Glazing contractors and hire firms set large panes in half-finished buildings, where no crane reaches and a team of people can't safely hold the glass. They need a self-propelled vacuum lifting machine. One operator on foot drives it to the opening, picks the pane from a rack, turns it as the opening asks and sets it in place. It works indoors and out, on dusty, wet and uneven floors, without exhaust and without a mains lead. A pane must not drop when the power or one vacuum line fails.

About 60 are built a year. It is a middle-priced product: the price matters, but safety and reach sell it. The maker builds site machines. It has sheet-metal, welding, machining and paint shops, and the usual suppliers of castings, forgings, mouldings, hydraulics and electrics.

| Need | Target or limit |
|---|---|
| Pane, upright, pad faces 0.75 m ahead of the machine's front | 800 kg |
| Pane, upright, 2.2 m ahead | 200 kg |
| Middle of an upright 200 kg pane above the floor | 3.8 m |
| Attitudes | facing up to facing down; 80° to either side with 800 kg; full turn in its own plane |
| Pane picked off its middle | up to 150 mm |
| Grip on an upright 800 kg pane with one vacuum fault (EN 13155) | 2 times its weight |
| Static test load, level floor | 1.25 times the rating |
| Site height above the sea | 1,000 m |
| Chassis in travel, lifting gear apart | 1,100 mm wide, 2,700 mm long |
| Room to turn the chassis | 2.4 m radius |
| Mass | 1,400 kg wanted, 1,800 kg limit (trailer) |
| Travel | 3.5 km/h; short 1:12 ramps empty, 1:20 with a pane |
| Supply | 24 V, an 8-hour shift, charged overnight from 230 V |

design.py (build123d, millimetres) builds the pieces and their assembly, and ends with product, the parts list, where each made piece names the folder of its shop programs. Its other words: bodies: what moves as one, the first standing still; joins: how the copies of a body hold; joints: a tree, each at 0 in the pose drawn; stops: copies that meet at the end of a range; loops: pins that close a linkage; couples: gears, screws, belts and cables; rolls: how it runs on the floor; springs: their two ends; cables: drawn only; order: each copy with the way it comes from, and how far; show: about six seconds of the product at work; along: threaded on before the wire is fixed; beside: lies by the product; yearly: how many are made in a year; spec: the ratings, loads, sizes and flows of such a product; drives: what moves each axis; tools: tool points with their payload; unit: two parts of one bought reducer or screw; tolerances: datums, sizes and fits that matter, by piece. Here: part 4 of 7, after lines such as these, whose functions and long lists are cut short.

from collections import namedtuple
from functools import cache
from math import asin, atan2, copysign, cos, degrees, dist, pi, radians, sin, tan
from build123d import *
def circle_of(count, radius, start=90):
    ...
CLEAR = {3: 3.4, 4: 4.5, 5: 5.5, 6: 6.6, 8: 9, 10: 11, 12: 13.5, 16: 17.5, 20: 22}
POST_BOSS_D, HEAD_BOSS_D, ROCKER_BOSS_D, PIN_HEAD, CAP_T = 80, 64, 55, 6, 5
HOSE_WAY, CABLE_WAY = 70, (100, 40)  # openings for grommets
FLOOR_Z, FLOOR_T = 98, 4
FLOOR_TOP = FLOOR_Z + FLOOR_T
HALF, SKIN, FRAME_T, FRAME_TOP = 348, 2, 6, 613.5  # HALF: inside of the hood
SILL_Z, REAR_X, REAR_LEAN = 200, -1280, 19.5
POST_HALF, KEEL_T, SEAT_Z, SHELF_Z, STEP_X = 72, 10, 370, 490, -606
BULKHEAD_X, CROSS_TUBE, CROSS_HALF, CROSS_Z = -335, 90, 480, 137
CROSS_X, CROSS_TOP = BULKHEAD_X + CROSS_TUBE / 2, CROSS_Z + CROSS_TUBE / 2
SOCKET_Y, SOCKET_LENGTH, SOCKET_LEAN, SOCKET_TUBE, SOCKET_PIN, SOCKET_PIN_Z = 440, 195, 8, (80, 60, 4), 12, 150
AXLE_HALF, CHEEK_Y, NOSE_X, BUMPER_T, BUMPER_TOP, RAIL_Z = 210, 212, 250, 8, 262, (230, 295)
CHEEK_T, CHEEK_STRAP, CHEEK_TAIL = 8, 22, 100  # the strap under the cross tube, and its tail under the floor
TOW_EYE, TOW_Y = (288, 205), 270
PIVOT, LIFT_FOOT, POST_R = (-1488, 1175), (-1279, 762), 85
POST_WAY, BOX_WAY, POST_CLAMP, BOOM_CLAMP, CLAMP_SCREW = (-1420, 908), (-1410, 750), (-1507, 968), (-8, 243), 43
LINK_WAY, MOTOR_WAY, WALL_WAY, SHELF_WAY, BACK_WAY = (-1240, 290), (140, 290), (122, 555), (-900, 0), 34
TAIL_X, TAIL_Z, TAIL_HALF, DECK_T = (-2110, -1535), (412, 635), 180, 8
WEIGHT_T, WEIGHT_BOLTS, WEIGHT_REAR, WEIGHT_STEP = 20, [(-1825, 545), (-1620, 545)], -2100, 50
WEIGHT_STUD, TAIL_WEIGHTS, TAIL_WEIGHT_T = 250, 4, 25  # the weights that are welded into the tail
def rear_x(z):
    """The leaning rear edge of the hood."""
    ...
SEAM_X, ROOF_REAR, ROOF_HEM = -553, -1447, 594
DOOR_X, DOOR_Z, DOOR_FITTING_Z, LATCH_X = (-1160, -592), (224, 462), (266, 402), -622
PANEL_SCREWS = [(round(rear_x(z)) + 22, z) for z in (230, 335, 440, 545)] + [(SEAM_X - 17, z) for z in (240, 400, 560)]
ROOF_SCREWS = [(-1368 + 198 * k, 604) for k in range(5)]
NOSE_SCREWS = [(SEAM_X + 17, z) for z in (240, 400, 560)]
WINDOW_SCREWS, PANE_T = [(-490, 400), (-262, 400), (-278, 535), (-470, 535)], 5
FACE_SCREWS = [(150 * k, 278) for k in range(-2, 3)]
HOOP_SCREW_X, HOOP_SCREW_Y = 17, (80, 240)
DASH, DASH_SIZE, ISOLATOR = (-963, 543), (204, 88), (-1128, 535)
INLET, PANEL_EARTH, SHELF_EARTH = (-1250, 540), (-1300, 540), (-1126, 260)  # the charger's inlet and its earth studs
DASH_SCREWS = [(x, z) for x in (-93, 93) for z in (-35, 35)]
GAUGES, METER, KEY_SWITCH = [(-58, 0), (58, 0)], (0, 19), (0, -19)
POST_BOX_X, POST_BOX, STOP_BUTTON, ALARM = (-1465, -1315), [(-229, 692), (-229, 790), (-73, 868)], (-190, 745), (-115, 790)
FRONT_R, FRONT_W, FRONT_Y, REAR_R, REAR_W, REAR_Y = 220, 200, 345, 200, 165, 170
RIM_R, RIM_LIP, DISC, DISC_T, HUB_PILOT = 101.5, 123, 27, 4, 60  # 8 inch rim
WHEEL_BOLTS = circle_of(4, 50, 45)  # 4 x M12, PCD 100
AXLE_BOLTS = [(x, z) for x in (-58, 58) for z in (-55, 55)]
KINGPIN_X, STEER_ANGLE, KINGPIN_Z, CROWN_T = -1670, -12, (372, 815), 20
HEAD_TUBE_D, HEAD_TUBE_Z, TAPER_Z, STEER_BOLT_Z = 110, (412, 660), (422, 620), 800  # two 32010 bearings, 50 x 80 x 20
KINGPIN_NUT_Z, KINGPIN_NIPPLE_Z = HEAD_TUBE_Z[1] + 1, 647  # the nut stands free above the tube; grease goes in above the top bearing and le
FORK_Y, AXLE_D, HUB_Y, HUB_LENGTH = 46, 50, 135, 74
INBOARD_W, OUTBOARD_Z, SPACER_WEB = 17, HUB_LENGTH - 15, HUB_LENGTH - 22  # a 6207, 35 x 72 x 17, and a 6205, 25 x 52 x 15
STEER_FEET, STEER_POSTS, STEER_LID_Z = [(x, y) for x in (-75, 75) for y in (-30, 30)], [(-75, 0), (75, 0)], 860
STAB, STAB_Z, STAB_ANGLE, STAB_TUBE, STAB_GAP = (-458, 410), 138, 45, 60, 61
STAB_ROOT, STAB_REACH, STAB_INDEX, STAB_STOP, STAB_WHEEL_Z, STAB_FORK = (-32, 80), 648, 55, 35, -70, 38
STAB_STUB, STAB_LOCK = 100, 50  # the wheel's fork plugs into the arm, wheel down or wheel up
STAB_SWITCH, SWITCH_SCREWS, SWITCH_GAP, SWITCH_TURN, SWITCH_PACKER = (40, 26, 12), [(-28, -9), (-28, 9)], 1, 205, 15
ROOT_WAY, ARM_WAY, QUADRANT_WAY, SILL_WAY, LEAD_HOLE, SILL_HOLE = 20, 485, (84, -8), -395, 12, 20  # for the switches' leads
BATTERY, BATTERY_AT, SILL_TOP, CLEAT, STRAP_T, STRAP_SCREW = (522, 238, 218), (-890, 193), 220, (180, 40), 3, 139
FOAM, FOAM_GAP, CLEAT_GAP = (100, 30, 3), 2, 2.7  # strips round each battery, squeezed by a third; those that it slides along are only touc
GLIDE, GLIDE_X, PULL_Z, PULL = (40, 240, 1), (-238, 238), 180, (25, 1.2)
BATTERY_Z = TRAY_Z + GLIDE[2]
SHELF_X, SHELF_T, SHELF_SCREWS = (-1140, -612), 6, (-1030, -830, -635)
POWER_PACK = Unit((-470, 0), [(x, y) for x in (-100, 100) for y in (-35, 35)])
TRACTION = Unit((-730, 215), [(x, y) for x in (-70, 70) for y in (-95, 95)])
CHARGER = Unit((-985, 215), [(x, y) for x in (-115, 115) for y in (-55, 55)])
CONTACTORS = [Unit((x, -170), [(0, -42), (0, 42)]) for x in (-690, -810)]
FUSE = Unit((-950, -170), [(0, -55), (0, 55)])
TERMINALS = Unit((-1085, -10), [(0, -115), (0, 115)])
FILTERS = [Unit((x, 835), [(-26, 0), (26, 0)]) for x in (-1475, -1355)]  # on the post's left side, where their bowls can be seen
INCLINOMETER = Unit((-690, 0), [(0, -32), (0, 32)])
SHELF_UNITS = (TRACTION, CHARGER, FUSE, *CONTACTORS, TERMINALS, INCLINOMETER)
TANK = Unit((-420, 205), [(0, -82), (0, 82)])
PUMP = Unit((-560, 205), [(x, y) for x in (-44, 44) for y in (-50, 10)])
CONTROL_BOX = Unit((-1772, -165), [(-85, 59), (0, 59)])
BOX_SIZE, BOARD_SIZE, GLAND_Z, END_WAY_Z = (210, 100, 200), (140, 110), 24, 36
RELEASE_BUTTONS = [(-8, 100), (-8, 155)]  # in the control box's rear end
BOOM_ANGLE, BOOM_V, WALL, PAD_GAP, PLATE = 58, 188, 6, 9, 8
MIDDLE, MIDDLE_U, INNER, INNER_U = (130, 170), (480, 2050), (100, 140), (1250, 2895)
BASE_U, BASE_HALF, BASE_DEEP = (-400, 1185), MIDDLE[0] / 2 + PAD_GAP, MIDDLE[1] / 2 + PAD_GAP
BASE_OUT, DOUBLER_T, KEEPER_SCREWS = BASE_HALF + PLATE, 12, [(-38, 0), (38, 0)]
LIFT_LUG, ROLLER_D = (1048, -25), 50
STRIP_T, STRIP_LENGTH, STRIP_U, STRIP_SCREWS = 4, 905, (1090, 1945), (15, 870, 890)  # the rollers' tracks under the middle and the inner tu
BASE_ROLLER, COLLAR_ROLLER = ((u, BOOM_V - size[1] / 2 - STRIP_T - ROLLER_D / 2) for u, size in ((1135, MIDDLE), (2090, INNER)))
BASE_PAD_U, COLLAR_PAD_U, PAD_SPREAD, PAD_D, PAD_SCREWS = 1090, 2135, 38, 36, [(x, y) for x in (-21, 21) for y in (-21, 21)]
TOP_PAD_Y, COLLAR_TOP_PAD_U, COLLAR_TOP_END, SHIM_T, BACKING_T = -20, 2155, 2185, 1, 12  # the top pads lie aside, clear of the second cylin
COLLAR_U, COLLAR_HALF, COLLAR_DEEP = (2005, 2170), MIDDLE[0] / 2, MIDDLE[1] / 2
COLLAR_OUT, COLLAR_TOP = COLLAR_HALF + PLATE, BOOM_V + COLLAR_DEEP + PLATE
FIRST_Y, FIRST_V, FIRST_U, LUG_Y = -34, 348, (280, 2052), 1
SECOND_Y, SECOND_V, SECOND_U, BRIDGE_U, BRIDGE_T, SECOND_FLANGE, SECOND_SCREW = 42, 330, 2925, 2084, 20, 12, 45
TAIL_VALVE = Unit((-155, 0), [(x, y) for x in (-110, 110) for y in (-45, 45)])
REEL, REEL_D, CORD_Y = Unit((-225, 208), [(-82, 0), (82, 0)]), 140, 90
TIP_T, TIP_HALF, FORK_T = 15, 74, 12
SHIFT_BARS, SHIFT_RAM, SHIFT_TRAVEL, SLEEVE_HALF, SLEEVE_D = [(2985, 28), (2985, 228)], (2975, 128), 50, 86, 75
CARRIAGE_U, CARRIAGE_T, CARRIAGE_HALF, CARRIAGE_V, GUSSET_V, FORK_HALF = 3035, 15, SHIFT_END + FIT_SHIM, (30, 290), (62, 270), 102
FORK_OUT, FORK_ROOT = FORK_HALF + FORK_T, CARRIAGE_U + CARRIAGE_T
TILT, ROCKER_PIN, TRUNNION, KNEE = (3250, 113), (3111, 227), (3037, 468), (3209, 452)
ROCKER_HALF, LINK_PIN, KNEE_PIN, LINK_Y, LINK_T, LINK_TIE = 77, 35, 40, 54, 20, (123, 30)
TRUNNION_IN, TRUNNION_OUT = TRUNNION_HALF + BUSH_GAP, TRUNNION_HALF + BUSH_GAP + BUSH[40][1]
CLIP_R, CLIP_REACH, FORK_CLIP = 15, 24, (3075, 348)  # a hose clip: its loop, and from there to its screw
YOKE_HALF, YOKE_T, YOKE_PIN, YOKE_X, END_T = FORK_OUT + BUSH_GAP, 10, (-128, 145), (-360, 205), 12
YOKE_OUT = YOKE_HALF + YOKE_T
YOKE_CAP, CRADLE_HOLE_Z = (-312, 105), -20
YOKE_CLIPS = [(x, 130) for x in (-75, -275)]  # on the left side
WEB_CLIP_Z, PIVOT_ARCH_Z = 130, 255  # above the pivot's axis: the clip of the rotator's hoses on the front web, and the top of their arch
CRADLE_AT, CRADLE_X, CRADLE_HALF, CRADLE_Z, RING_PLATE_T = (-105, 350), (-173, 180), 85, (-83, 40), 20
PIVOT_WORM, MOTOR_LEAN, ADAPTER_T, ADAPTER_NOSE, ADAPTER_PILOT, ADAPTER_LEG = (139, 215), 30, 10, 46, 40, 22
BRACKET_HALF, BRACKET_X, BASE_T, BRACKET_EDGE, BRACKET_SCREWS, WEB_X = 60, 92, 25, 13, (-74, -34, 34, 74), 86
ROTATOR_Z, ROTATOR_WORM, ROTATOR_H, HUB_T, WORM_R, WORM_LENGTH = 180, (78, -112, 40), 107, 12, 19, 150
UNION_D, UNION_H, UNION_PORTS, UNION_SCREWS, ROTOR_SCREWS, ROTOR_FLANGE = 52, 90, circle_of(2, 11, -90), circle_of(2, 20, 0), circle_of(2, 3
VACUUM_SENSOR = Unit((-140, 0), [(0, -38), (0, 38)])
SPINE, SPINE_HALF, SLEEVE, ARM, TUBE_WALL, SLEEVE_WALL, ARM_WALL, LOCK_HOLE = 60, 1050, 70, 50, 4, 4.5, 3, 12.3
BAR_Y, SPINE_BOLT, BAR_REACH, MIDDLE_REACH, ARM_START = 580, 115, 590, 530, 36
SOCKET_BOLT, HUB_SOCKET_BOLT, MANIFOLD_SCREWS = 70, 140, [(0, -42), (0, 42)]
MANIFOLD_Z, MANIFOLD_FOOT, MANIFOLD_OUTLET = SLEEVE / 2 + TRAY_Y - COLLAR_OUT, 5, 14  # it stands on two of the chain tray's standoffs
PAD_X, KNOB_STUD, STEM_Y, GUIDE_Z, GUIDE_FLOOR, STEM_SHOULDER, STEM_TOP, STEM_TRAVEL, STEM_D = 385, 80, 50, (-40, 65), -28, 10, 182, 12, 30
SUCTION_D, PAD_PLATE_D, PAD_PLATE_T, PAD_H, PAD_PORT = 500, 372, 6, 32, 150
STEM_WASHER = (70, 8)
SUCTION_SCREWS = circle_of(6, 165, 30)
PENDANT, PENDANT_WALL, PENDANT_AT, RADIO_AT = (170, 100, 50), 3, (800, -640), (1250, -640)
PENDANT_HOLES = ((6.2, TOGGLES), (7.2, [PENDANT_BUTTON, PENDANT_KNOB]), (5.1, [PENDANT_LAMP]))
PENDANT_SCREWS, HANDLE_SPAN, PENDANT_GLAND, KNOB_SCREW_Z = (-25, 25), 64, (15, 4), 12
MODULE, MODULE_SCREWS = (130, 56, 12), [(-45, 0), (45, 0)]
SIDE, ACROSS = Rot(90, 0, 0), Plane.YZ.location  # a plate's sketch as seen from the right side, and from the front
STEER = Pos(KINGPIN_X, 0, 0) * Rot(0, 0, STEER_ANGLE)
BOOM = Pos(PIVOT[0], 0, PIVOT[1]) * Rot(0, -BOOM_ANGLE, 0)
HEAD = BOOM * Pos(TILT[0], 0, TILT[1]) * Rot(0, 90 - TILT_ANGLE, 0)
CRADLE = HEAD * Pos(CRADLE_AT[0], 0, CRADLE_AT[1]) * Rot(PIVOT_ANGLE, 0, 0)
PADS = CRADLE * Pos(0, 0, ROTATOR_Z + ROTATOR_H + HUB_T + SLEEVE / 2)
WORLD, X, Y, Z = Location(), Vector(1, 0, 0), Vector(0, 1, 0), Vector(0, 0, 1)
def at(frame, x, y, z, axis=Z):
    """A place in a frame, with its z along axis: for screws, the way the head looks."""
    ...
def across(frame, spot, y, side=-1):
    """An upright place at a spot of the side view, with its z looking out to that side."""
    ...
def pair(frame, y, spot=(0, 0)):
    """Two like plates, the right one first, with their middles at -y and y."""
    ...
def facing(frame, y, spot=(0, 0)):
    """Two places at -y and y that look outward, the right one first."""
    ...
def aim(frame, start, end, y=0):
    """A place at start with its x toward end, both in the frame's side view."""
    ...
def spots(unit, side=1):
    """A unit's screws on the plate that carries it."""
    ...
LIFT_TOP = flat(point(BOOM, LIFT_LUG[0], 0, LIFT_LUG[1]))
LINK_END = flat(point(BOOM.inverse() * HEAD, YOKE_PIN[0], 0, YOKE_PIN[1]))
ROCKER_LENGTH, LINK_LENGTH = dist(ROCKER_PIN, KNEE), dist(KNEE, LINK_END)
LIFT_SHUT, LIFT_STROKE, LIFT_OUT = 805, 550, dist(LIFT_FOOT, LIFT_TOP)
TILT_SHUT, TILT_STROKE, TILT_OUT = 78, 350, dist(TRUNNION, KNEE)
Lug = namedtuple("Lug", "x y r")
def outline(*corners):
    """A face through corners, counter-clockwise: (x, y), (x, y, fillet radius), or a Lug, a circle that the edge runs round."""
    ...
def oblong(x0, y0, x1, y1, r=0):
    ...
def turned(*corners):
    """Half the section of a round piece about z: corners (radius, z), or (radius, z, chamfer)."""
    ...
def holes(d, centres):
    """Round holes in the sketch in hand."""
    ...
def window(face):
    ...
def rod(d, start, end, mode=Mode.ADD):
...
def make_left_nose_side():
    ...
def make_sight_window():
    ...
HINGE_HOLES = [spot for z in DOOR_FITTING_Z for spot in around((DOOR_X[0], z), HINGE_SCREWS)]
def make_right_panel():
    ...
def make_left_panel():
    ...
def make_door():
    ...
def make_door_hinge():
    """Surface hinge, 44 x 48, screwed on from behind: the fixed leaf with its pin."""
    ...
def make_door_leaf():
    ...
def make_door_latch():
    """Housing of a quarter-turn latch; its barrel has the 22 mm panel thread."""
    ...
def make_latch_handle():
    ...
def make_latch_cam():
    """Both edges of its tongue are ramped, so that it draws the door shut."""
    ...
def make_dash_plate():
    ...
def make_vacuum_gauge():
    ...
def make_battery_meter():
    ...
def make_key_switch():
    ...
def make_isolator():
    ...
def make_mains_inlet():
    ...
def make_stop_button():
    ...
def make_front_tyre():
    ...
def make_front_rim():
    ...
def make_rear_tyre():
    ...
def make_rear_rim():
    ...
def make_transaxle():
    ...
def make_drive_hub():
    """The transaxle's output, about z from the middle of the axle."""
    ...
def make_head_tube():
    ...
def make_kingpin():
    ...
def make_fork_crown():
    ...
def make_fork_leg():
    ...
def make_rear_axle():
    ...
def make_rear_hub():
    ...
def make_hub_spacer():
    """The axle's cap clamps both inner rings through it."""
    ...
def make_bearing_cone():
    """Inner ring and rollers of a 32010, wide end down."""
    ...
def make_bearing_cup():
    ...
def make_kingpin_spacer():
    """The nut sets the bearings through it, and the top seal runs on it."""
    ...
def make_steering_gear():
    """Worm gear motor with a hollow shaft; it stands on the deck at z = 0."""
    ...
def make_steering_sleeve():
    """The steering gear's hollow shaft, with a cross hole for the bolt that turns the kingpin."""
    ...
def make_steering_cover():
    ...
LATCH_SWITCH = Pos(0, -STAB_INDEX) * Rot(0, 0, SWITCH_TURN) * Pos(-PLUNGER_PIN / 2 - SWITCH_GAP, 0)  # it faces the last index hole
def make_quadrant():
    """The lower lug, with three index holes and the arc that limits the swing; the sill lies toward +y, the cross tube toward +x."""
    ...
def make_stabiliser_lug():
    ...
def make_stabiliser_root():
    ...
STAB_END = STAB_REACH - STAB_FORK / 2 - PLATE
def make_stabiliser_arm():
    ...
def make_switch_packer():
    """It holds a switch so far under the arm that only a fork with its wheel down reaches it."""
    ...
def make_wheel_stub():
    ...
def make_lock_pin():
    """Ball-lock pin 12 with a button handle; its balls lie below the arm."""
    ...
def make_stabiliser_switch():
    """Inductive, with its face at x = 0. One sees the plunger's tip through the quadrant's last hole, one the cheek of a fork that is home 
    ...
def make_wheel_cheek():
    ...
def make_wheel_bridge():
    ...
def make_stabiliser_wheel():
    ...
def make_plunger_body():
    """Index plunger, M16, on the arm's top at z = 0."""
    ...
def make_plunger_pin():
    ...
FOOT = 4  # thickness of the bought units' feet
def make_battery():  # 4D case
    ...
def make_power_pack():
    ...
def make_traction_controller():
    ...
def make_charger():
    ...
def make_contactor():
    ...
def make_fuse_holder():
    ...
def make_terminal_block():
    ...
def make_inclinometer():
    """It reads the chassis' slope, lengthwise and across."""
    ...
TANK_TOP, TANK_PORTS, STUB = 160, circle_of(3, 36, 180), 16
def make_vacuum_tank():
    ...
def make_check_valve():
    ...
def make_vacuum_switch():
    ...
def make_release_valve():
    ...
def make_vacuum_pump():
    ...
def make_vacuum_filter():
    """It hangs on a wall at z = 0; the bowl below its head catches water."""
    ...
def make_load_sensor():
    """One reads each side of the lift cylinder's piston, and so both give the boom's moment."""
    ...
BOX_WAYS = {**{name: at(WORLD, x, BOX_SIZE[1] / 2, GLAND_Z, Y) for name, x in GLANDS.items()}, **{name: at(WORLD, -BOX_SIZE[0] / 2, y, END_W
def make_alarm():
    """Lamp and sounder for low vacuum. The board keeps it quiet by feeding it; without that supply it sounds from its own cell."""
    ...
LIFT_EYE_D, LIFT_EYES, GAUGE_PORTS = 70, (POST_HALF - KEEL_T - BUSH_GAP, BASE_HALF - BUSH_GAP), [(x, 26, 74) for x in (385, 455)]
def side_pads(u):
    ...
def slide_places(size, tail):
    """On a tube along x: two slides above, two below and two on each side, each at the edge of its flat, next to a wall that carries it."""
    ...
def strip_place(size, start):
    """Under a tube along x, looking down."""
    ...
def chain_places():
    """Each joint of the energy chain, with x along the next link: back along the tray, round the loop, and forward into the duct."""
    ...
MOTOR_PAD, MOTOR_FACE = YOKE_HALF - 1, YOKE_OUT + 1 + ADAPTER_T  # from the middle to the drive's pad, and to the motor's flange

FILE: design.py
def make_slider_knob():
    """Star knob with an M12 stud that goes through slider and arm."""
    with BuildPart() as knob:
        revolve(turned((0, -KNOB_STUD), (6, -KNOB_STUD, 0.8), (6, 0), (11, 0), (11, 14), (25, 20), (25, 32, 3), (0, 32)), Axis.Z)
        with PolarLocations(29, 5):
            Hole(8)
    return knob.part


def make_slider_nut():  # DIN 929
    with BuildPart() as nut:
        with BuildSketch():
            RegularPolygon(9.5, 6, major_radius=False)
            holes(12, [(0, 0)])
        extrude(amount=10)
    return nut.part


def make_stem_guide():
    (low, high), seat = GUIDE_Z, STEM_D / 2 + 0.05
    with BuildPart() as guide:
        revolve(turned((9, low), (20, low, 1), (20, high, 1), (seat, high, 0.5), (seat, GUIDE_FLOOR), (9, GUIDE_FLOOR)), Axis.Z)
    return guide.part


def make_pad_stem():
    """The full bar takes the bending in the guide. The neck below runs free; its step stops the travel on the guide's floor."""
    low, step, r = GUIDE_Z[0], GUIDE_FLOOR + STEM_TRAVEL, STEM_D / 2
    with BuildPart() as stem:
        revolve(turned((0, low), (8, low, 0.5), (8, step), (11, step), (11, STEM_SHOULDER), (r, STEM_SHOULDER, 0.5), (r, STEM_TOP, 0.5), (0, STEM_TOP)), Axis.Z)
        tapped(10, 19, [at(WORLD, 0, 0, low, -Z)])
        tapped(12, 23, [Pos(0, 0, STEM_TOP)])
    return stem.part


STEM_SPRING = dict(wire=3, outer=28.5, active_coils=4, free_length=47, fitted_length=STEM_SHOULDER - GUIDE_FLOOR)


def make_stem_spring():
    with BuildPart() as spring:
        with BuildSketch():
            Circle(STEM_SPRING["outer"] / 2)
            Circle(STEM_SPRING["outer"] / 2 - STEM_SPRING["wire"], mode=Mode.SUBTRACT)
        extrude(amount=STEM_SPRING["fitted_length"])
    return spring.part


def make_suction_plate():
    with BuildPart() as plate:
        with BuildSketch():
            Circle(PAD_PLATE_D / 2)
            holes(CLEAR[12], [(0, 0)])
            holes(CLEAR[8], SUCTION_SCREWS)
            holes(36, [(PAD_PORT, 0)])
            with PolarLocations(100, 4, 45):
                RectangleRounded(52, 30, 12, mode=Mode.SUBTRACT)
        extrude(amount=PAD_PLATE_T)
    return plate.part


def make_stem_washer():
    """It spreads the bolt's pull over the suction plate."""
    with BuildPart() as washer:
        with BuildSketch():
            Circle(STEM_WASHER[0] / 2)
            holes(CLEAR[12], [(0, 0)])
        extrude(amount=STEM_WASHER[1])
    return washer.part


def make_suction_pad():
    """Rubber pad on an aluminium carrier, with a sealing lip, eight ribs and a hose stub."""
    r, recess = SUCTION_D / 2, STEM_WASHER[0] / 2 + 2
    with BuildPart() as pad:
        revolve(turned((0, 17), (recess, 17), (recess, 0), (r - 8, 0, 2), (r - 8, 12), (r - 12, 16), (r, PAD_H - 5), (r, PAD_H, 1.5), (r - 8, PAD_H), (r - 20, PAD_H - 7), (0, PAD_H - 7)), Axis.Z)
        with Locations((0, 0, PAD_H - 6)), PolarLocations(123, 8, 22.5):
            Box(200, 5, 4)
        rod(36, (0, 0, PAD_H - 8), (0, 0, PAD_H - 4))
        rod(22, (PAD_PORT, 0, 0), (PAD_PORT, 0, -28))
        bore(6, (PAD_PORT, 0, -28), (PAD_PORT, 0, PAD_H))
        for x, y in SUCTION_SCREWS:
            bore(8, (x, y, 0), (x, y, 14))
    return pad.part


def make_vacuum_manifold():
    """Three outlets for each circuit. Both feed hoses come up from the rotary union's long fittings, into push-in inlets in its underside."""
    with BuildPart() as manifold:
        with BuildSketch():
            add(outline(*[Lug(x, y, 12) for x, y in MANIFOLD_SCREWS]))
            holes(CLEAR[6], MANIFOLD_SCREWS)
        extrude(amount=MANIFOLD_FOOT)
        revolve(turned((0, 0), (30, 0), (30, 30, 4), (10, 30), (10, 36, 1), (0, 36)), Axis.Z)
        for x, y in circle_of(6, 40, 0):
            rod(12, (0, 0, MANIFOLD_OUTLET), (x, y, MANIFOLD_OUTLET))
        for x, y in UNION_PORTS:
            rod(14, (x, y, 0), (x, y, -3))
    return manifold.part


# ---------------------------------------------------------------- remote controls


def make_pendant_case():
    length, width, high = PENDANT
    with BuildPart() as case:
        extrude(Plane.YZ * hollow_section(width, high, PENDANT_WALL), amount=length / 2, both=True)
        for d, centres in PENDANT_HOLES:
            for x, y in centres:
                bore(d, (x, y, 0), (x, y, high))
        for x in (6 - length / 2, length / 2 - 6):
            for y in PENDANT_SCREWS:
                bore(3.2, (x, y, 0), (x, y, -high))
        for x, y in MODULE_SCREWS:
            bore(3.4, (x, y, 0), (x, y, -high))
    return case.part


def make_input_module():
    length, width, high = MODULE
    with BuildPart() as module:
        block((-length / 2, -width / 2, 0), (length / 2, width / 2, high), 3)
        for x, y in MODULE_SCREWS:
            bore(3, (x, y, 0), (x, y, 9))
    return module.part


def pendant_cap(openings, nut=0):
    """A bumper that plugs into the end of the case; z = 0 is the end of the case, and nut the recess behind each opening."""
    _, width, high = PENDANT
    w, h = width / 2 - PENDANT_WALL - 0.3, high / 2 - PENDANT_WALL - 0.3
    with BuildPart() as piece:
        block((-width / 2 - 4, -high / 2 - 4, 0), (width / 2 + 4, high / 2 + 4, 8), 9)
        block((-w, -h, -12), (w, h, 0), 3)
        block((3 - w, 12 - h, -12), (w - 3, h - 3, 0), 2, Mode.SUBTRACT)
        for x in PENDANT_SCREWS:
            bore(2.3, (x, -high, -6), (x, 0, -6))
        for d, x, y in openings:
            bore(d, (x, y, 0), (x, y, 8))
            if nut:
                bore(nut, (x, y, 0), (x, y, 5))
    return piece.part


def make_cable_cap():
    return pendant_cap([(12.4, *PENDANT_GLAND)], 24)


def make_handle_cap():
    return pendant_cap([(CLEAR[4], side * HANDLE_SPAN / 2, 4) for side in SIDES])


def make_pendant_handle():
    half = HANDLE_SPAN / 2
    with BuildPart() as handle:
        with BuildLine() as path:
            FilletPolyline((-half, 0, 0), (-half, 0, 22), (half, 0, 22), (half, 0, 0), radius=8)
        with BuildSketch(Plane((-half, 0, 0))):
            Circle(4)
        sweep(path=path.wire())
        for x in (-half, half):
            bore(4, (x, 0, 0), (x, 0, 10))
    return handle.part


def make_tapping_screw():
    with BuildPart() as screw:
        revolve(turned((0, -13), (1.45, -11), (1.45, 0), (2.8, 0), (2.8, 2.2, 0.8), (0, 2.2)), Axis.Z)
    return screw.part


def make_cable_gland():
    with BuildPart() as gland:
        extrude(Face(Wire.make_polygon(circle_of(6, 8.6))), amount=3.5, dir=Z)
        revolve(turned((0, -8), (6, -8), (6, 5.5), (8.4, 5.5), (8.4, 22, 2.4), (0, 22)), Axis.Z)
        Hole(3.25)
    return gland.part


def make_toggle():
    with BuildPart() as switch:
        block((-6.5, -4, -13), (6.5, 4, -3))
        block((-5, -0.4, -18), (5, 0.4, -13))
        revolve(turned((0, -3), (3, -3), (3, 5), (1.4, 5), (1.6, 14.7, 1), (0, 14.7)), Axis.Z)
    return switch.part


def make_push_button():
    with BuildPart() as switch:
        revolve(turned((0, -14), (4.75, -14), (4.75, -3), (3.5, -3), (3.5, 4), (2.5, 4), (2.5, 9), (0, 9)), Axis.Z)
        block((-3, -0.3, -19), (3, 0.3, -14))
    return switch.part


def make_lamp():
    with BuildPart() as lamp:
        revolve(turned((0, 0), (2.9, 0), (2.9, 1), (2.5, 1), (2.5, 8.6, 2), (0, 8.6)), Axis.Z)
        block((-1.5, -0.25, -4), (1.5, 0.25, 0))
    return lamp.part


def make_speed_pot():
    with BuildPart() as pot:
        revolve(turned((0, -12), (8.5, -12), (8.5, -3), (3.5, -3), (3.5, 4), (3, 4), (3, 15), (0, 15)), Axis.Z)
    return pot.part


def make_switch_nut(d, high=2, flats=0):
    with BuildPart() as nut:
        with BuildSketch():
            RegularPolygon((flats or d + 3) / 2, 6, major_radius=False)
            holes(d, [(0, 0)])
        extrude(amount=high)
    return nut.part


def make_speed_knob():
    with BuildPart() as knob:
        revolve(turned((3.03, 5), (17, 5), (17, 8), (14, 9), (14, 22, 1.5), (0, 22), (0, 15), (3.03, 15)), Axis.Z)
        bore(4, (0, 0, KNOB_SCREW_Z), (15, 0, KNOB_SCREW_Z))
    return knob.part

def make_radio_case():
    """Belly-box transmitter with guard handles; its top looks along z."""
    with BuildPart() as case:
        with BuildSketch():
            add(outline((-150, -68, 30), (150, -68, 30), (138, 68, 34), (-138, 68, 34)))
            for side in (-1, 1):
                with Locations((side * 114, -2)):
                    SlotOverall(96, 22, rotation=90, mode=Mode.SUBTRACT)
            window(oblong(-85, 32, 85, 58, 8))
        extrude(amount=-70)
        block((-96, -54, -14), (96, 30, 0), 16, Mode.SUBTRACT)
    return case.part


def make_radio_panel():
    with BuildPart() as panel:
        block((-96, -54, -14), (96, 30, -11), 16)
        for x in (-80, -26, 22):
            rod(12, (x, -38, -11), (x, -38, -6))
            rod(5, (x, -38, -6), (x, -38, 8))
    return panel.part


def make_radio_paddles():
    """Six paddles and the display."""
    with BuildPart() as piece:
        block((-68, 2, -11), (68, 20, 2), 3)
        for k in range(6):
            block((-67 + 23 * k, -22, -11), (-48 + 23 * k, 12, 14), 6)
        block((-50, 14, 2), (50, 62, 16), 4)
        block((-32, 20, 14), (32, 57, 16), mode=Mode.SUBTRACT)
    return piece.part


# ---------------------------------------------------------------- places

SIDES = (-1, 1)
OUTSIDE = HALF + SKIN
DECK, SHELF, PACK_SEAT = Pos(0, 0, TAIL_Z[1]), Pos(0, 0, SHELF_Z + SHELF_T), Pos(*POWER_PACK.at, SEAT_Z + SHELF_T)
BOX_MIDDLE = (CONTROL_BOX.at[0], TAIL_Z[1] + BOX_SIZE[2] / 2)
ENTRIES = {name: DECK * Pos(*CONTROL_BOX.at) * way_in for name, way_in in BOX_WAYS.items()}
LID_Y, BOARD_Y = CONTROL_BOX.at[1] - BOX_SIZE[1] / 2 + 4, CONTROL_BOX.at[1] + BOX_SIZE[1] / 2 - 11
REAR_WALL = Pos(rear_x(FLOOR_TOP) + 10, 0, FLOOR_TOP) * Rot(0, -REAR_LEAN, 0) * ACROSS
FRONT_WHEELS, REAR_WHEELS, REAR_HUBS = facing(WORLD, FRONT_Y, (0, FRONT_R)), facing(STEER, REAR_Y, (0, REAR_R)), facing(STEER, HUB_Y, (0, REAR_R))
STAB_LUGS = [Pos(STAB[0], side * STAB[1], STAB_Z) for side in SIDES]
STAB_ARMS = [lug * Rot(0, 0, 180 - side * STAB_ANGLE) for side, lug in zip(SIDES, STAB_LUGS)]
STAB_LUG_Z = (STAB_GAP + KEEL_T) / 2
STAB_CHEEK = STAB_FORK / 2 + PLATE
QUADRANTS = [lug * Pos(0, 0, -STAB_LUG_Z) * Rot(90 + 90 * side, 0, 0) for side, lug in zip(SIDES, STAB_LUGS)]
LATCH_SWITCHES = [quadrant * LATCH_SWITCH * Rot(90 - 90 * side, 0, 0) * Pos(0, 0, KEEL_T / 2) for side, quadrant in zip(SIDES, QUADRANTS)]
WHEEL_SWITCHES = [arm * Pos(STAB_END - SWITCH_GAP, 0, -STAB_TUBE / 2 - SWITCH_PACKER) * Rot(180, 0, 0) for arm in STAB_ARMS]
RELEASES = [at(DECK * Pos(*CONTROL_BOX.at), -BOX_SIZE[0] / 2, *spot, -X) for spot in RELEASE_BUTTONS]
TANKS, PUMPS = ([Pos(unit.at[0], side * unit.at[1], FLOOR_TOP) for side in SIDES] for unit in (TANK, PUMP))
BATTERIES = [Pos(BATTERY_AT[0], side * BATTERY_AT[1], BATTERY_Z) for side in SIDES]
TRAYS = [battery * Pos(0, 0, -GLIDE[2]) * Rot(0, 0, 90 - 90 * side) for side, battery in zip(SIDES, BATTERIES)]
FOAM_X, FOAM_Y, FOAM_Z = (size - FOAM[2] / 2 for size in (BATTERY[0] / 2 + CLEAT_GAP, BATTERY[1] / 2 + FOAM_GAP, GLIDE[2] + BATTERY[2] + FOAM_GAP))
FOAMS = [place for tray in TRAYS for place in (  # on both cleats, the keel plate, and the strap's top and leg
    *[at(tray, side * FOAM_X, 0, CLEAT[1] / 2, X) for side in SIDES], at(tray, 0, -FOAM_Y, CLEAT[1], Y), tray * Pos(0, 0, FOAM_Z) * Rot(0, 0, 90), at(tray, 0, FOAM_Y, BATTERY[2] / 2, Y) * Rot(0, 0, 90))]
REAR_WALLS, FILTER_SEATS = [REAR_WALL * Rot(0, 180, 0), REAR_WALL], [across(WORLD, unit.at, POST_HALF, 1) for unit in FILTERS]
DASH_FACE, LATCHES = across(WORLD, DASH, -OUTSIDE - 3), [across(WORLD, (LATCH_X, z), -OUTSIDE) for z in DOOR_FITTING_Z]
HINGES, INLET_FACE = [across(WORLD, (DOOR_X[0], z), -OUTSIDE) for z in DOOR_FITTING_Z], across(WORLD, INLET, OUTSIDE, 1)
BUTTONS = [at(WORLD, POST_BOX_X[0], *spot, -X) for spot in (STOP_BUTTON, ALARM)]
ISOLATOR_FACE, FLIP = across(WORLD, ISOLATOR, -OUTSIDE), Rot(180, 0, 0)
TAPERS = [STEER * Pos(0, 0, TAPER_Z[0]), STEER * Pos(0, 0, TAPER_Z[1] + 20) * FLIP]
LIFT_RAM, TILT_RAM = aim(WORLD, LIFT_FOOT, LIFT_TOP), aim(BOOM, TRUNNION, KNEE)
FIRST_RAM, SECOND_RAM = BOOM * Pos(FIRST_U[1], FIRST_Y, FIRST_V) * Rot(0, 0, 180), BOOM * Pos(BRIDGE_U + BRIDGE_T, SECOND_Y, SECOND_V)
ROCKER, LINK = aim(BOOM, ROCKER_PIN, KNEE), aim(BOOM, KNEE, LINK_END)
POST_BOSS, TILT_BOSS, ROCKER_BOSS = across(WORLD, PIVOT, 0) * Rot(0, 0, 90), across(BOOM, TILT, 0), across(ROCKER, (0, 0), 0)
SHIFT_SLEEVES = [across(BOOM, bar, 0) * Rot(0, 0, turn) for bar, turn in zip(SHIFT_BARS, (0, 180))]
TUBES, BASE_TOP = BOOM * Pos(0, 0, BOOM_V), BOOM_V + BASE_DEEP + PLATE
TAIL_BLOCK = BOOM * Pos(*TAIL_VALVE.at, BASE_TOP)
CLAMPS = [across(WORLD, POST_CLAMP, -POST_HALF) * Rot(0, 0, -20), across(BOOM, BOOM_CLAMP, -BASE_OUT) * Rot(0, 0, 10)]
CLIPS = [across(BOOM, FORK_CLIP, -FORK_OUT) * Rot(0, 0, 180), *[across(HEAD, spot, YOKE_OUT, 1) for spot in YOKE_CLIPS],
         at(CRADLE, WEB_X + WALL / 2, CLIP_REACH, WEB_CLIP_Z, X) * Rot(0, 0, -90)]
STRIPS = [TUBES * strip_place(size, start) for size, start in zip((MIDDLE, INNER), STRIP_U)]
UPRIGHTS = [Pos(CROSS_X, side * SOCKET_Y, CROSS_TOP) * Rot(0, -SOCKET_LEAN, 0) for side in SIDES]
CHAIN_JOINTS = [BOOM * place for place in chain_places()]
PIVOT_AXIS = HEAD * Pos(CRADLE_AT[0], 0, CRADLE_AT[1])
HEAD_BLOCK = at(HEAD, YOKE_X[1], 0, CRADLE_AT[1], X)
CRADLE_PIN = at(HEAD, YOKE_X[0], 0, CRADLE_AT[1], -X) * Rot(0, 0, 180)
ROTATOR = CRADLE * Pos(0, 0, ROTATOR_Z)
MOTORS = [across(HEAD, PIVOT_WORM, -MOTOR_FACE) * Rot(0, 0, -MOTOR_LEAN), at(ROTATOR, *ROTATOR_WORM, X)]
TRUNNIONS, TRUNNION_COVERS = facing(BOOM, 0, TRUNNION), facing(BOOM, TRUNNION_OUT, TRUNNION)
SENSOR_SEAT = CRADLE * Pos(*VACUUM_SENSOR.at, CRADLE_Z[1])
MAIN_PINS = [(across(BOOM, (0, 0), BASE_OUT + DOUBLER_T, 1), 50), (across(WORLD, LIFT_FOOT, POST_HALF, 1), 40), (across(BOOM, LIFT_LUG, BASE_OUT, 1), 40), (across(HEAD, (0, 0), YOKE_OUT, 1), 40),
             (across(ROCKER, (ROCKER_LENGTH, 0), ROCKER_HALF + FORK_T, 1) * Rot(0, 0, -90), KNEE_PIN)]
ALONG_SPINE, BOTH_WAYS = Rot(0, 0, 90), [Rot(0, 0, 180), Rot(0, 0, 0)]
OUTER_BARS = [PADS * Pos(0, side * BAR_Y, 0) for side in SIDES]
SLIDERS = [(side * PAD_X, row * BAR_Y) for row in (-1, 0, 1) for side in SIDES]
STEMS = [PADS * Pos(x, y + copysign(STEM_Y, y), 0) * Rot(0, 0, 180 * (x > 0)) for x, y in SLIDERS]  # each pad's hose stub looks inward
SPINE_LOCKS = [PADS * Pos(0, y, 0) for y in (-SPINE_BOLT, SPINE_BOLT, -BAR_Y, BAR_Y)]
ARM_LOCKS = [PADS * turn * Pos(HUB_SOCKET_BOLT, 0, 0) for turn in BOTH_WAYS] + [bar * turn * Pos(SOCKET_BOLT, 0, 0) for bar in OUTER_BARS for turn in BOTH_WAYS]
PENDANT_MIDDLE = Pos(*PENDANT_AT, PENDANT[1] / 2 + 4) * SIDE
PENDANT_FLOOR = PENDANT_MIDDLE * Pos(0, 0, PENDANT_WALL - PENDANT[2] / 2)
PENDANT_FACE, PENDANT_ENDS = PENDANT_MIDDLE * Pos(0, 0, PENDANT[2] / 2), [PENDANT_MIDDLE * turn * Pos(PENDANT[0] / 2, 0, 0) * ACROSS for turn in BOTH_WAYS]
RADIO = Pos(*RADIO_AT, 68) * SIDE


def pad_seats(u, half, top):
    """At a section's mouth: two wear pads on each side, and one on top."""
    return [across(BOOM, spot, side * half, side) for side in SIDES for spot in side_pads(u)] + [BOOM * Pos(*top)]


def in_mouths(gap):
    """On both sides of the base's mouth and of the collar's, that far in from the wall."""
    return pair(BOOM, BASE_HALF - gap, (BASE_PAD_U, BOOM_V)) + pair(BOOM, COLLAR_HALF - WALL - gap, (COLLAR_PAD_U, BOOM_V))


def on(place, centres, z=0):
    return [place * Pos(x, y, z) for x, y in centres]


def midway(ends, frame=WORLD):
    return aim(frame, *ends) * Pos(dist(*ends) / 2, 0, 0)


PAD_SEATS = pad_seats(BASE_PAD_U, BASE_OUT, (BASE_PAD_U, TOP_PAD_Y, BASE_TOP)) + pad_seats(COLLAR_PAD_U, COLLAR_OUT, (COLLAR_TOP_PAD_U, TOP_PAD_Y, COLLAR_TOP))
SLIDE_SEATS = [TUBES * place for place in slide_places(MIDDLE, MIDDLE_U[0]) + slide_places(INNER, INNER_U[0])]
REEL_SEAT = across(BOOM, REEL.at, BASE_OUT, 1)
NIPPLES = [at(place, 0, -d / 2, 0, -Y) for place, d in ((POST_BOSS, POST_BOSS_D), *((sleeve, SLEEVE_D) for sleeve in SHIFT_SLEEVES), (TILT_BOSS, HEAD_BOSS_D), (ROCKER_BOSS, ROCKER_BOSS_D))]
NIPPLES += [at(WORLD, KINGPIN_X - HEAD_TUBE_D / 2, 0, KINGPIN_NIPPLE_Z, -X), *[at(LIFT_RAM, x, 0, -LIFT_EYE_D / 2, -Z) for x in (0, LIFT_OUT)], *[cover * Pos(0, 0, WALL) for cover in TRUNNION_COVERS],
            at(TILT_RAM, TILT_OUT, 0, -LIFT_EYE_D / 2, -Z)]
BACK_WAY_FACE = aim(WORLD, *POST_BACK) * Pos(BACK_WAY + (dist(*POST_BACK) - round(dist(*POST_BACK))) / 2, 0, WALL / 2) * Rot(0, 0, 90)
BAR_CAPS = [across(BOOM, bar, -CARRIAGE_HALF - CARRIAGE_T) for bar in SHIFT_BARS]
LARGE_CAPS = [across(WORLD, LIFT_FOOT, -POST_HALF), across(BOOM, LIFT_LUG, -BASE_OUT), across(BOOM, TILT, -YOKE_OUT), across(BOOM, KNEE, -ROCKER_HALF - FORK_T)]
MEDIUM_CAPS = [across(BOOM, (FIRST_U[0], FIRST_V), LUG_Y + PLATE / 2, 1), across(BOOM, (FIRST_U[1], FIRST_V), -COLLAR_OUT), across(BOOM, (SECOND_U, SECOND_V), -TIP_HALF),
               across(BOOM, ROCKER_PIN, -FORK_OUT), across(BOOM, LINK_END, -YOKE_OUT)]
BLANKS = [across(HEAD, YOKE_CAP, -YOKE_OUT), across(CRADLE, (0, CRADLE_HOLE_Z), -CRADLE_HALF)]  # caps on the threads by which yoke and cradle are slung
SMALL_CAPS = [*[lug * Pos(0, 0, -STAB_GAP / 2 - KEEL_T) * FLIP for lug in STAB_LUGS], *[hub * Pos(0, 0, HUB_LENGTH) for hub in REAR_HUBS], across(BOOM, BASE_ROLLER, -BASE_OUT),
              across(BOOM, COLLAR_ROLLER, -COLLAR_OUT), *[stem * Pos(0, 0, GUIDE_Z[0]) * FLIP for stem in STEMS]]
KEEPER = across(BOOM, (0, 0), -BASE_OUT - DOUBLER_T)


def each(piece, places):
    return [place * piece for place in places]


if __name__ == "__main__":
    m6_cap, m6_short, m6_button, hood_screw = make_cap_screw(6, 12), make_cap_screw(6, 10), make_button_screw(6, 10), make_button_screw(6, 8)
    assembly = Compound(children=[
        Pos(0, 0, FLOOR_Z) * make_floor(),  # Floor-1
        *each(make_keel_plate(), pair(WORLD, POST_HALF - KEEL_T / 2)),  # Keel plate
        midway(POST_FRONT) * make_post_front(),  # Post front-1
        midway(POST_BACK) * make_post_back(),  # Post back-1
        midway(KEEL_BACK) * make_keel_back(),  # Keel back-1
        midway([(-1287, 560), (-1287, 700)]) * make_post_apron(),  # Post apron-1
        POST_BOSS * make_post_boss(),  # Post boss-1
        *each(make_boom_bush(), facing(WORLD, POST_HALF, PIVOT)),  # Boom bush
        *each(make_side_frame(), pair(WORLD, HALF - FRAME_T / 2)),  # Side frame
        at(WORLD, BULKHEAD_X - FRAME_T / 2, 0, 0, X) * make_bulkhead(),  # Bulkhead-1
        *each(make_rear_wall(), REAR_WALLS),  # Rear wall
        across(WORLD, (CROSS_X, CROSS_Z), 0) * make_cross_tube(),  # Cross tube-1
        *each(make_upright_socket(), UPRIGHTS),  # Upright socket
        *each(make_socket_boss(), [at(upright, end * SOCKET_TUBE[0] / 2, 0, SOCKET_PIN_Z, end * X) for upright in UPRIGHTS for end in SIDES]),  # Socket boss
        *each(make_axle_cheek(), pair(WORLD, CHEEK_Y + CHEEK_T / 2)),  # Axle cheek
        Pos(CROSS_X, 0, SEAT_Z - FRAME_T / 2) * make_bulkhead_rail(),  # Bulkhead rail-1
        at(WORLD, NOSE_X, 0, 0, X) * make_bumper(),  # Bumper-1
        at(WORLD, NOSE_X, 0, 0, X) * make_nose_rail(),  # Nose rail-1
        *each(make_tow_lug(), pair(WORLD, TOW_Y, TOW_EYE)),  # Tow lug
        *each(make_shackle(), facing(WORLD, TOW_Y, TOW_EYE)),  # Shackle
        *each(make_shackle_pin(), facing(WORLD, TOW_Y, TOW_EYE)),  # Shackle pin
        Pos(0, 0, TAIL_Z[0]) * make_tail_floor(),  # Tail floor-1
        Pos(0, 0, TAIL_Z[1] - DECK_T) * make_tail_deck(),  # Tail deck-1
        at(WORLD, TAIL_X[0] + 13, 0, (sum(TAIL_Z) - DECK_T) / 2, X) * make_tail_wall(),  # Tail wall-1
        *each(make_tail_weight(), [at(WORLD, TAIL_X[0] + 16 + TAIL_WEIGHT_T * (k + 0.5), 0, (sum(TAIL_Z) - DECK_T) / 2, X) for k in range(TAIL_WEIGHTS)]),  # Tail weight
        Pos(KINGPIN_X, 0, 0) * make_head_tube(),  # Head tube-1
        *each(make_weight_hanger(), pair(WORLD, TAIL_HALF - WEIGHT_T / 2)),  # Weight hanger
        *each(make_weight_a(), pair(WORLD, TAIL_HALF + 0.5 * WEIGHT_T) + pair(WORLD, TAIL_HALF + 1.5 * WEIGHT_T)),  # Weight A
        *each(make_weight_b(), pair(WORLD, TAIL_HALF + 2.5 * WEIGHT_T) + pair(WORLD, TAIL_HALF + 3.5 * WEIGHT_T)),  # Weight B
        *each(make_weight_c(), pair(WORLD, TAIL_HALF + 4.5 * WEIGHT_T) + pair(WORLD, TAIL_HALF + 5.5 * WEIGHT_T)),  # Weight C
        *each(make_weight_d(), pair(WORLD, TAIL_HALF + 6.5 * WEIGHT_T) + pair(WORLD, TAIL_HALF + 7.5 * WEIGHT_T)),  # Weight D
        *each(make_weight_e(), pair(WORLD, TAIL_HALF + 8.5 * WEIGHT_T) + pair(WORLD, TAIL_HALF + 9.5 * WEIGHT_T)),  # Weight E
        *each(make_weight_stud(), [across(WORLD, spot, side * (TAIL_HALF - WEIGHT_T + WEIGHT_STUD), side) for side in SIDES for spot in WEIGHT_BOLTS]),  # Weight bolt
        *each(make_lock_nut(20), [across(WORLD, spot, side * (TAIL_HALF + 10 * WEIGHT_T), side) for side in SIDES for spot in WEIGHT_BOLTS]),  # Weight nut
        make_post_box(),  # Post box-1
        at(WORLD, POST_BOX_X[0], 0, 0, X) * make_post_box_back(),  # Post box back-1
        at(WORLD, POST_BOX_X[1] - SKIN, 0, 0, X) * make_post_box_front(),  # Post box front-1
        make_hoop(),  # Hoop-1
        make_roof(),  # Roof-1
        make_nose_ridge(),  # Nose ridge-1
        make_right_shoulder(),  # Right shoulder-1
        make_left_shoulder(),  # Left shoulder-1
        at(WORLD, NOSE_X, 0, 0, X) * make_nose_face(),  # Nose face-1
        across(WORLD, (0, 0), -HALF) * make_right_nose_side(),  # Right nose side-1
        across(WORLD, (0, 0), OUTSIDE) * make_left_nose_side(),  # Left nose side-1
        across(WORLD, (0, 0), OUTSIDE + PANE_T) * make_sight_window(),  # Sight window-1
        across(WORLD, (0, 0), -HALF) * make_right_panel(),  # Right panel-1
        across(WORLD, (0, 0), HALF, 1) * make_left_panel(),  # Left panel-1
        across(WORLD, (0, 0), -HALF) * make_door(),  # Door-1
        *each(hood_screw, [across(WORLD, spot, side * OUTSIDE, side) for side in SIDES for spot in PANEL_SCREWS + ROOF_SCREWS + NOSE_SCREWS]),  # Side screw
        *each(hood_screw, [across(WORLD, spot, -OUTSIDE, -1) for spot in WINDOW_SCREWS]),  # Window screw
        *each(make_ring(6.4, 12, 1.6), [across(WORLD, spot, OUTSIDE + PANE_T, 1) for spot in WINDOW_SCREWS]),  # Pane washer
        *each(make_button_screw(6, 16), [across(WORLD, spot, OUTSIDE + PANE_T + 1.6, 1) for spot in WINDOW_SCREWS]),  # Pane screw
        *each(hood_screw, [place for side in SIDES for place in on_hoop(SEAM_X + side * HOOP_SCREW_X, SKIN)]),  # Hoop screw
        *each(hood_screw, on(at(WORLD, NOSE_X, 0, 0, X), FACE_SCREWS, SKIN)),  # Face screw
        *each(make_door_hinge(), HINGES),  # Door hinge
        *each(make_door_leaf(), HINGES),  # Door leaf
        *each(make_button_screw(5, 8), [across(WORLD, spot, -HALF, 1) for spot in HINGE_HOLES]),  # Hinge screw
        *each(make_door_latch(), LATCHES),  # Door latch
        *each(make_latch_handle(), LATCHES),  # Latch handle
        *each(make_latch_cam(), LATCHES),  # Latch cam
        *each(m6_cap, [latch * FLIP * Pos(0, 0, 19) for latch in LATCHES]),  # Cam screw
        DASH_FACE * Pos(0, 0, -3) * make_dash_plate(),  # Dash plate-1
        *each(make_button_screw(5, 12), on(DASH_FACE, DASH_SCREWS)),  # Dash screw
        *each(make_lock_nut(5), [place * FLIP for place in on(DASH_FACE, DASH_SCREWS, -3 - SKIN)]),  # Dash nut
        *each(make_vacuum_gauge(), on(DASH_FACE, GAUGES)),  # Vacuum gauge
        DASH_FACE * Pos(*METER) * make_battery_meter(),  # Battery meter-1
        DASH_FACE * Pos(*KEY_SWITCH) * make_key_switch(),  # Key switch-1
        ISOLATOR_FACE * make_isolator(),  # Isolator-1
        INLET_FACE * make_mains_inlet(),  # Mains inlet-1
        across(WORLD, PANEL_EARTH, OUTSIDE, 1) * make_button_screw(5, 12),  # Panel earth screw-1
        across(WORLD, PANEL_EARTH, HALF) * make_lock_nut(5),  # Earth nut-1
        BUTTONS[0] * make_stop_button(),  # Stop button-1
        BUTTONS[1] * make_alarm(),  # Vacuum alarm-1
        *each(make_panel_nut(), [place * FLIP for place in on(DASH_FACE, [*GAUGES, METER, KEY_SWITCH], -3)]),  # Panel nut
        *each(make_panel_nut(), [place * FLIP * Pos(0, 0, SKIN) for place in (ISOLATOR_FACE, *LATCHES, *BUTTONS, INLET_FACE)]),  # Panel nut

        Pos(0, 0, FRONT_R) * make_transaxle(),  # Transaxle-1
        *each(make_drive_hub(), facing(WORLD, 0, (0, FRONT_R))),  # Drive hub
        *each(make_axle_shim(), pair(WORLD, (CHEEK_Y + AXLE_HALF) / 2, (0, FRONT_R))),  # Axle shim
        *each(make_hex_bolt(12, 25), [across(WORLD, spot, side * (CHEEK_Y + CHEEK_T), side) for side in SIDES for spot in around((0, FRONT_R), AXLE_BOLTS)]),  # Axle bolt
        *each(make_front_rim(), FRONT_WHEELS),  # Front rim
        *each(make_front_tyre(), FRONT_WHEELS),  # Front tyre
        *each(make_rear_rim(), REAR_WHEELS),  # Rear rim
        *each(make_rear_tyre(), REAR_WHEELS),  # Rear tyre
        *each(make_hex_bolt(12, 20), [place for wheel in FRONT_WHEELS + REAR_WHEELS for place in on(wheel, WHEEL_BOLTS, DISC + DISC_T)]),  # Wheel bolt
        STEER * ALONG_SPINE * make_kingpin(),  # Kingpin-1
        STEER * Pos(0, 0, KINGPIN_Z[0]) * make_fork_crown(),  # Fork crown-1
        *each(make_fork_leg(), pair(STEER, FORK_Y, (0, REAR_R))),  # Fork leg
        across(STEER, (0, REAR_R), 0) * make_rear_axle(),  # Rear axle-1
        *each(make_rear_hub(), REAR_HUBS),  # Rear hub
        *each(make_ring(35, 47, INBOARD_W), REAR_HUBS),  # Inboard bearing inner
        *each(make_ring(47.6, 72, INBOARD_W), REAR_HUBS),  # Inboard bearing outer
        *each(make_ring(25, 33.6, 15), [hub * Pos(0, 0, OUTBOARD_Z) for hub in REAR_HUBS]),  # Hub bearing inner
        *each(make_ring(34.2, 52, 15), [hub * Pos(0, 0, OUTBOARD_Z) for hub in REAR_HUBS]),  # Hub bearing outer
        *each(make_hub_spacer(), REAR_HUBS),  # Hub spacer
        *each(make_bearing_cone(), TAPERS),  # Kingpin bearing cone
        *each(make_bearing_cup(), TAPERS),  # Kingpin bearing cup
        STEER * Pos(0, 0, HEAD_TUBE_Z[0] + 1) * make_ring(60, 80, 7),  # Kingpin seal-1
        STEER * Pos(0, 0, HEAD_TUBE_Z[1] - 8) * make_ring(60, 80, 7),  # Kingpin top seal-1
        STEER * Pos(0, 0, TAPER_Z[1] + 20) * make_kingpin_spacer(),  # Kingpin spacer-1
        STEER * Pos(0, 0, KINGPIN_NUT_Z) * make_shaft_nut(45, 65, 10),  # Kingpin nut-1
        DECK * Pos(KINGPIN_X, 0) * make_steering_gear(),  # Steering gear-1
        DECK * STEER * ALONG_SPINE * make_steering_sleeve(),  # Steering sleeve-1
        *each(make_cap_screw(8, 65), on(DECK * Pos(KINGPIN_X, 0), STEER_FEET, 55)),  # Steering gear screw
        across(STEER, (0, STEER_BOLT_Z), -29) * make_hex_bolt(10, 80),  # Steering bolt-1
        across(STEER, (0, STEER_BOLT_Z), 29, 1) * make_lock_nut(10),  # Steering nut-1
        Pos(KINGPIN_X, 0, STEER_LID_Z) * make_steering_cover(),  # Steering cover-1
        *each(m6_button, on(Pos(KINGPIN_X, 0, STEER_LID_Z), STEER_POSTS, 3)),  # Cover screw

        *each(make_quadrant(), QUADRANTS),  # Quadrant
        *each(make_stabiliser_lug(), [lug * Pos(0, 0, STAB_LUG_Z) * Rot(90 + 90 * side, 0, 0) for side, lug in zip(SIDES, STAB_LUGS)]),  # Stabiliser lug
        *each(make_stabiliser_pin(), [lug * Pos(0, 0, STAB_GAP / 2 + KEEL_T) for lug in STAB_LUGS]),  # Stabiliser pin
        *each(make_stabiliser_root(), STAB_ARMS),  # Stabiliser root
        *each(make_stabiliser_arm(), STAB_ARMS),  # Stabiliser arm
        *each(make_wheel_stub(), STAB_ARMS),  # Wheel stub
        *each(make_lock_pin(), [arm * Pos(STAB_END - STAB_LOCK, 0, STAB_TUBE / 2) for arm in STAB_ARMS]),  # Fork lock pin
        *each(make_switch_packer(), WHEEL_SWITCHES),  # Switch packer
        *each(make_stabiliser_switch(), LATCH_SWITCHES + WHEEL_SWITCHES),  # Stabiliser switch

        *each(make_cap_screw(4, 20), [place for switch in LATCH_SWITCHES + WHEEL_SWITCHES for place in on(switch, SWITCH_SCREWS, STAB_SWITCH[2])]),  # Switch screw
        *each(make_grommet(LEAD_HOLE, LEAD_HOLE, SLEEVE_WALL), [at(arm, ARM_WAY, 0, -STAB_TUBE / 2, -Z) for arm in STAB_ARMS]),  # Arm grommet
        *each(make_grommet(SILL_HOLE, SILL_HOLE, FRAME_T), facing(WORLD, HALF, (SILL_WAY, STAB_Z))),  # Sill grommet
        *each(make_wheel_cheek(), [at(arm, STAB_REACH + side * (STAB_CHEEK - PLATE / 2), 0, 0, X) for arm in STAB_ARMS for side in SIDES]),  # Wheel cheek
        *each(make_wheel_bridge(), [arm * Pos(STAB_REACH, 0, 34) for arm in STAB_ARMS]),  # Wheel bridge
        *each(make_stabiliser_wheel(), [at(arm, STAB_REACH, 0, STAB_WHEEL_Z, X) for arm in STAB_ARMS]),  # Stabiliser wheel
        *each(make_hex_bolt(12, 70), [at(arm, STAB_REACH + STAB_CHEEK, 0, STAB_WHEEL_Z, X) for arm in STAB_ARMS]),  # Stabiliser bolt
        *each(make_lock_nut(12), [at(arm, STAB_REACH - STAB_CHEEK, 0, STAB_WHEEL_Z, -X) for arm in STAB_ARMS]),  # Stabiliser nut
        *each(make_cap_screw(8, 12), [at(arm, STAB_STOP, 0, -STAB_TUBE / 2, -Z) for arm in STAB_ARMS]),  # Stop screw
        *each(make_plunger_body(), [arm * Pos(STAB_INDEX, 0, STAB_TUBE / 2) for arm in STAB_ARMS]),  # Plunger body
        *each(make_plunger_pin(), [arm * Pos(STAB_INDEX, 0, STAB_TUBE / 2) for arm in STAB_ARMS]),  # Plunger pin

        *each(make_battery(), BATTERIES),  # Battery
        *each(make_battery_tray(), TRAYS),  # Battery tray
        *each(make_battery_cleat(), [at(battery, side * ((BATTERY[0] + FRAME_T) / 2 + CLEAT_GAP), 0, CLEAT[1] / 2 - GLIDE[2], X) for battery in BATTERIES for side in SIDES]),  # Battery cleat
        *each(make_battery_foam(), FOAMS),  # Battery foam
        *each(make_battery_glide(), [tray * Pos(x, 0, GLIDE[2] / 2) for tray in TRAYS for x in GLIDE_X]),  # Battery glide
        *each(make_battery_pull(), [tray * Pos(0, 0, PULL_Z) for tray in TRAYS]),  # Battery pull
        *each(make_battery_strap(), TRAYS),  # Battery strap
        *each(m6_short, [tray * Pos(0, STRAP_SCREW, STRAP_T) for tray in TRAYS]),  # Strap screw
        *each(make_vacuum_tank(), TANKS),  # Vacuum tank
        *each(make_check_valve(), [tank * Pos(*TANK_PORTS[0], TANK_TOP) for tank in TANKS]),  # Check valve
        *each(make_vacuum_switch(), [tank * Pos(*TANK_PORTS[1], TANK_TOP) for tank in TANKS]),  # Vacuum switch
        *each(make_release_valve(), [tank * Pos(*TANK_PORTS[2], TANK_TOP) for tank in TANKS]),  # Release valve
        *each(make_vacuum_pump(), PUMPS),  # Vacuum pump
        *each(make_vacuum_filter(), FILTER_SEATS),  # Vacuum filter
        *each(m6_cap, [place for seat in FILTER_SEATS for place in on(seat, FILTERS[0].screws, FOOT)]),  # Filter screw
        *each(m6_short, [place for unit, places in ((TANK, TANKS), (PUMP, PUMPS)) for one in places for place in on(one, unit.screws, FOOT)]),  # Floor screw
        Pos(0, 0, SHELF_Z) * make_shelf(),  # Shelf-1
        *each(make_cap_screw(6, 16), on(SHELF, [(x, side * (POST_HALF - KEEL_T / 2)) for x in SHELF_SCREWS for side in SIDES])),  # Shelf screw
        PACK_SEAT * Pos(0, 0, -SHELF_T) * make_pack_seat(),  # Pack seat-1
        PACK_SEAT * make_power_pack(),  # Power pack-1
        *each(m6_short, on(PACK_SEAT, POWER_PACK.screws, FOOT)),  # Pack screw
        SHELF * Pos(*TRACTION.at) * make_traction_controller(),  # Traction controller-1
        SHELF * Pos(*CHARGER.at) * make_charger(),  # Charger-1
        *each(make_contactor(), on(SHELF, [unit.at for unit in CONTACTORS])),  # Contactor
        SHELF * Pos(*FUSE.at) * make_fuse_holder(),  # Main fuse-1
        SHELF * Pos(*TERMINALS.at) * make_terminal_block(),  # Terminal block-1
        SHELF * Pos(*INCLINOMETER.at) * make_inclinometer(),  # Chassis inclinometer-1
        *each(m6_short, on(SHELF, [spot for unit in SHELF_UNITS for spot in spots(unit)], FOOT)),  # Unit screw
        SHELF * Pos(*SHELF_EARTH) * make_ring(6.4, 12, 1.6),  # Earth washer-1
        SHELF * Pos(*SHELF_EARTH, 1.6) * hood_screw,  # Shelf earth screw-1
        *each(make_load_sensor(), [at(LIFT_RAM, *port, Y) for port in GAUGE_PORTS]),  # Load sensor
        *each(make_grommet(HOSE_WAY, HOSE_WAY, KEEL_T), [across(WORLD, POST_WAY, -POST_HALF), across(WORLD, BOX_WAY, -POST_HALF), *facing(WORLD, POST_HALF, LINK_WAY)]),  # Keel grommet
        *each(make_grommet(HOSE_WAY, HOSE_WAY, SHELF_T), [SHELF * Pos(*SHELF_WAY), at(WORLD, BULKHEAD_X, *MOTOR_WAY, X)]),  # Shelf grommet
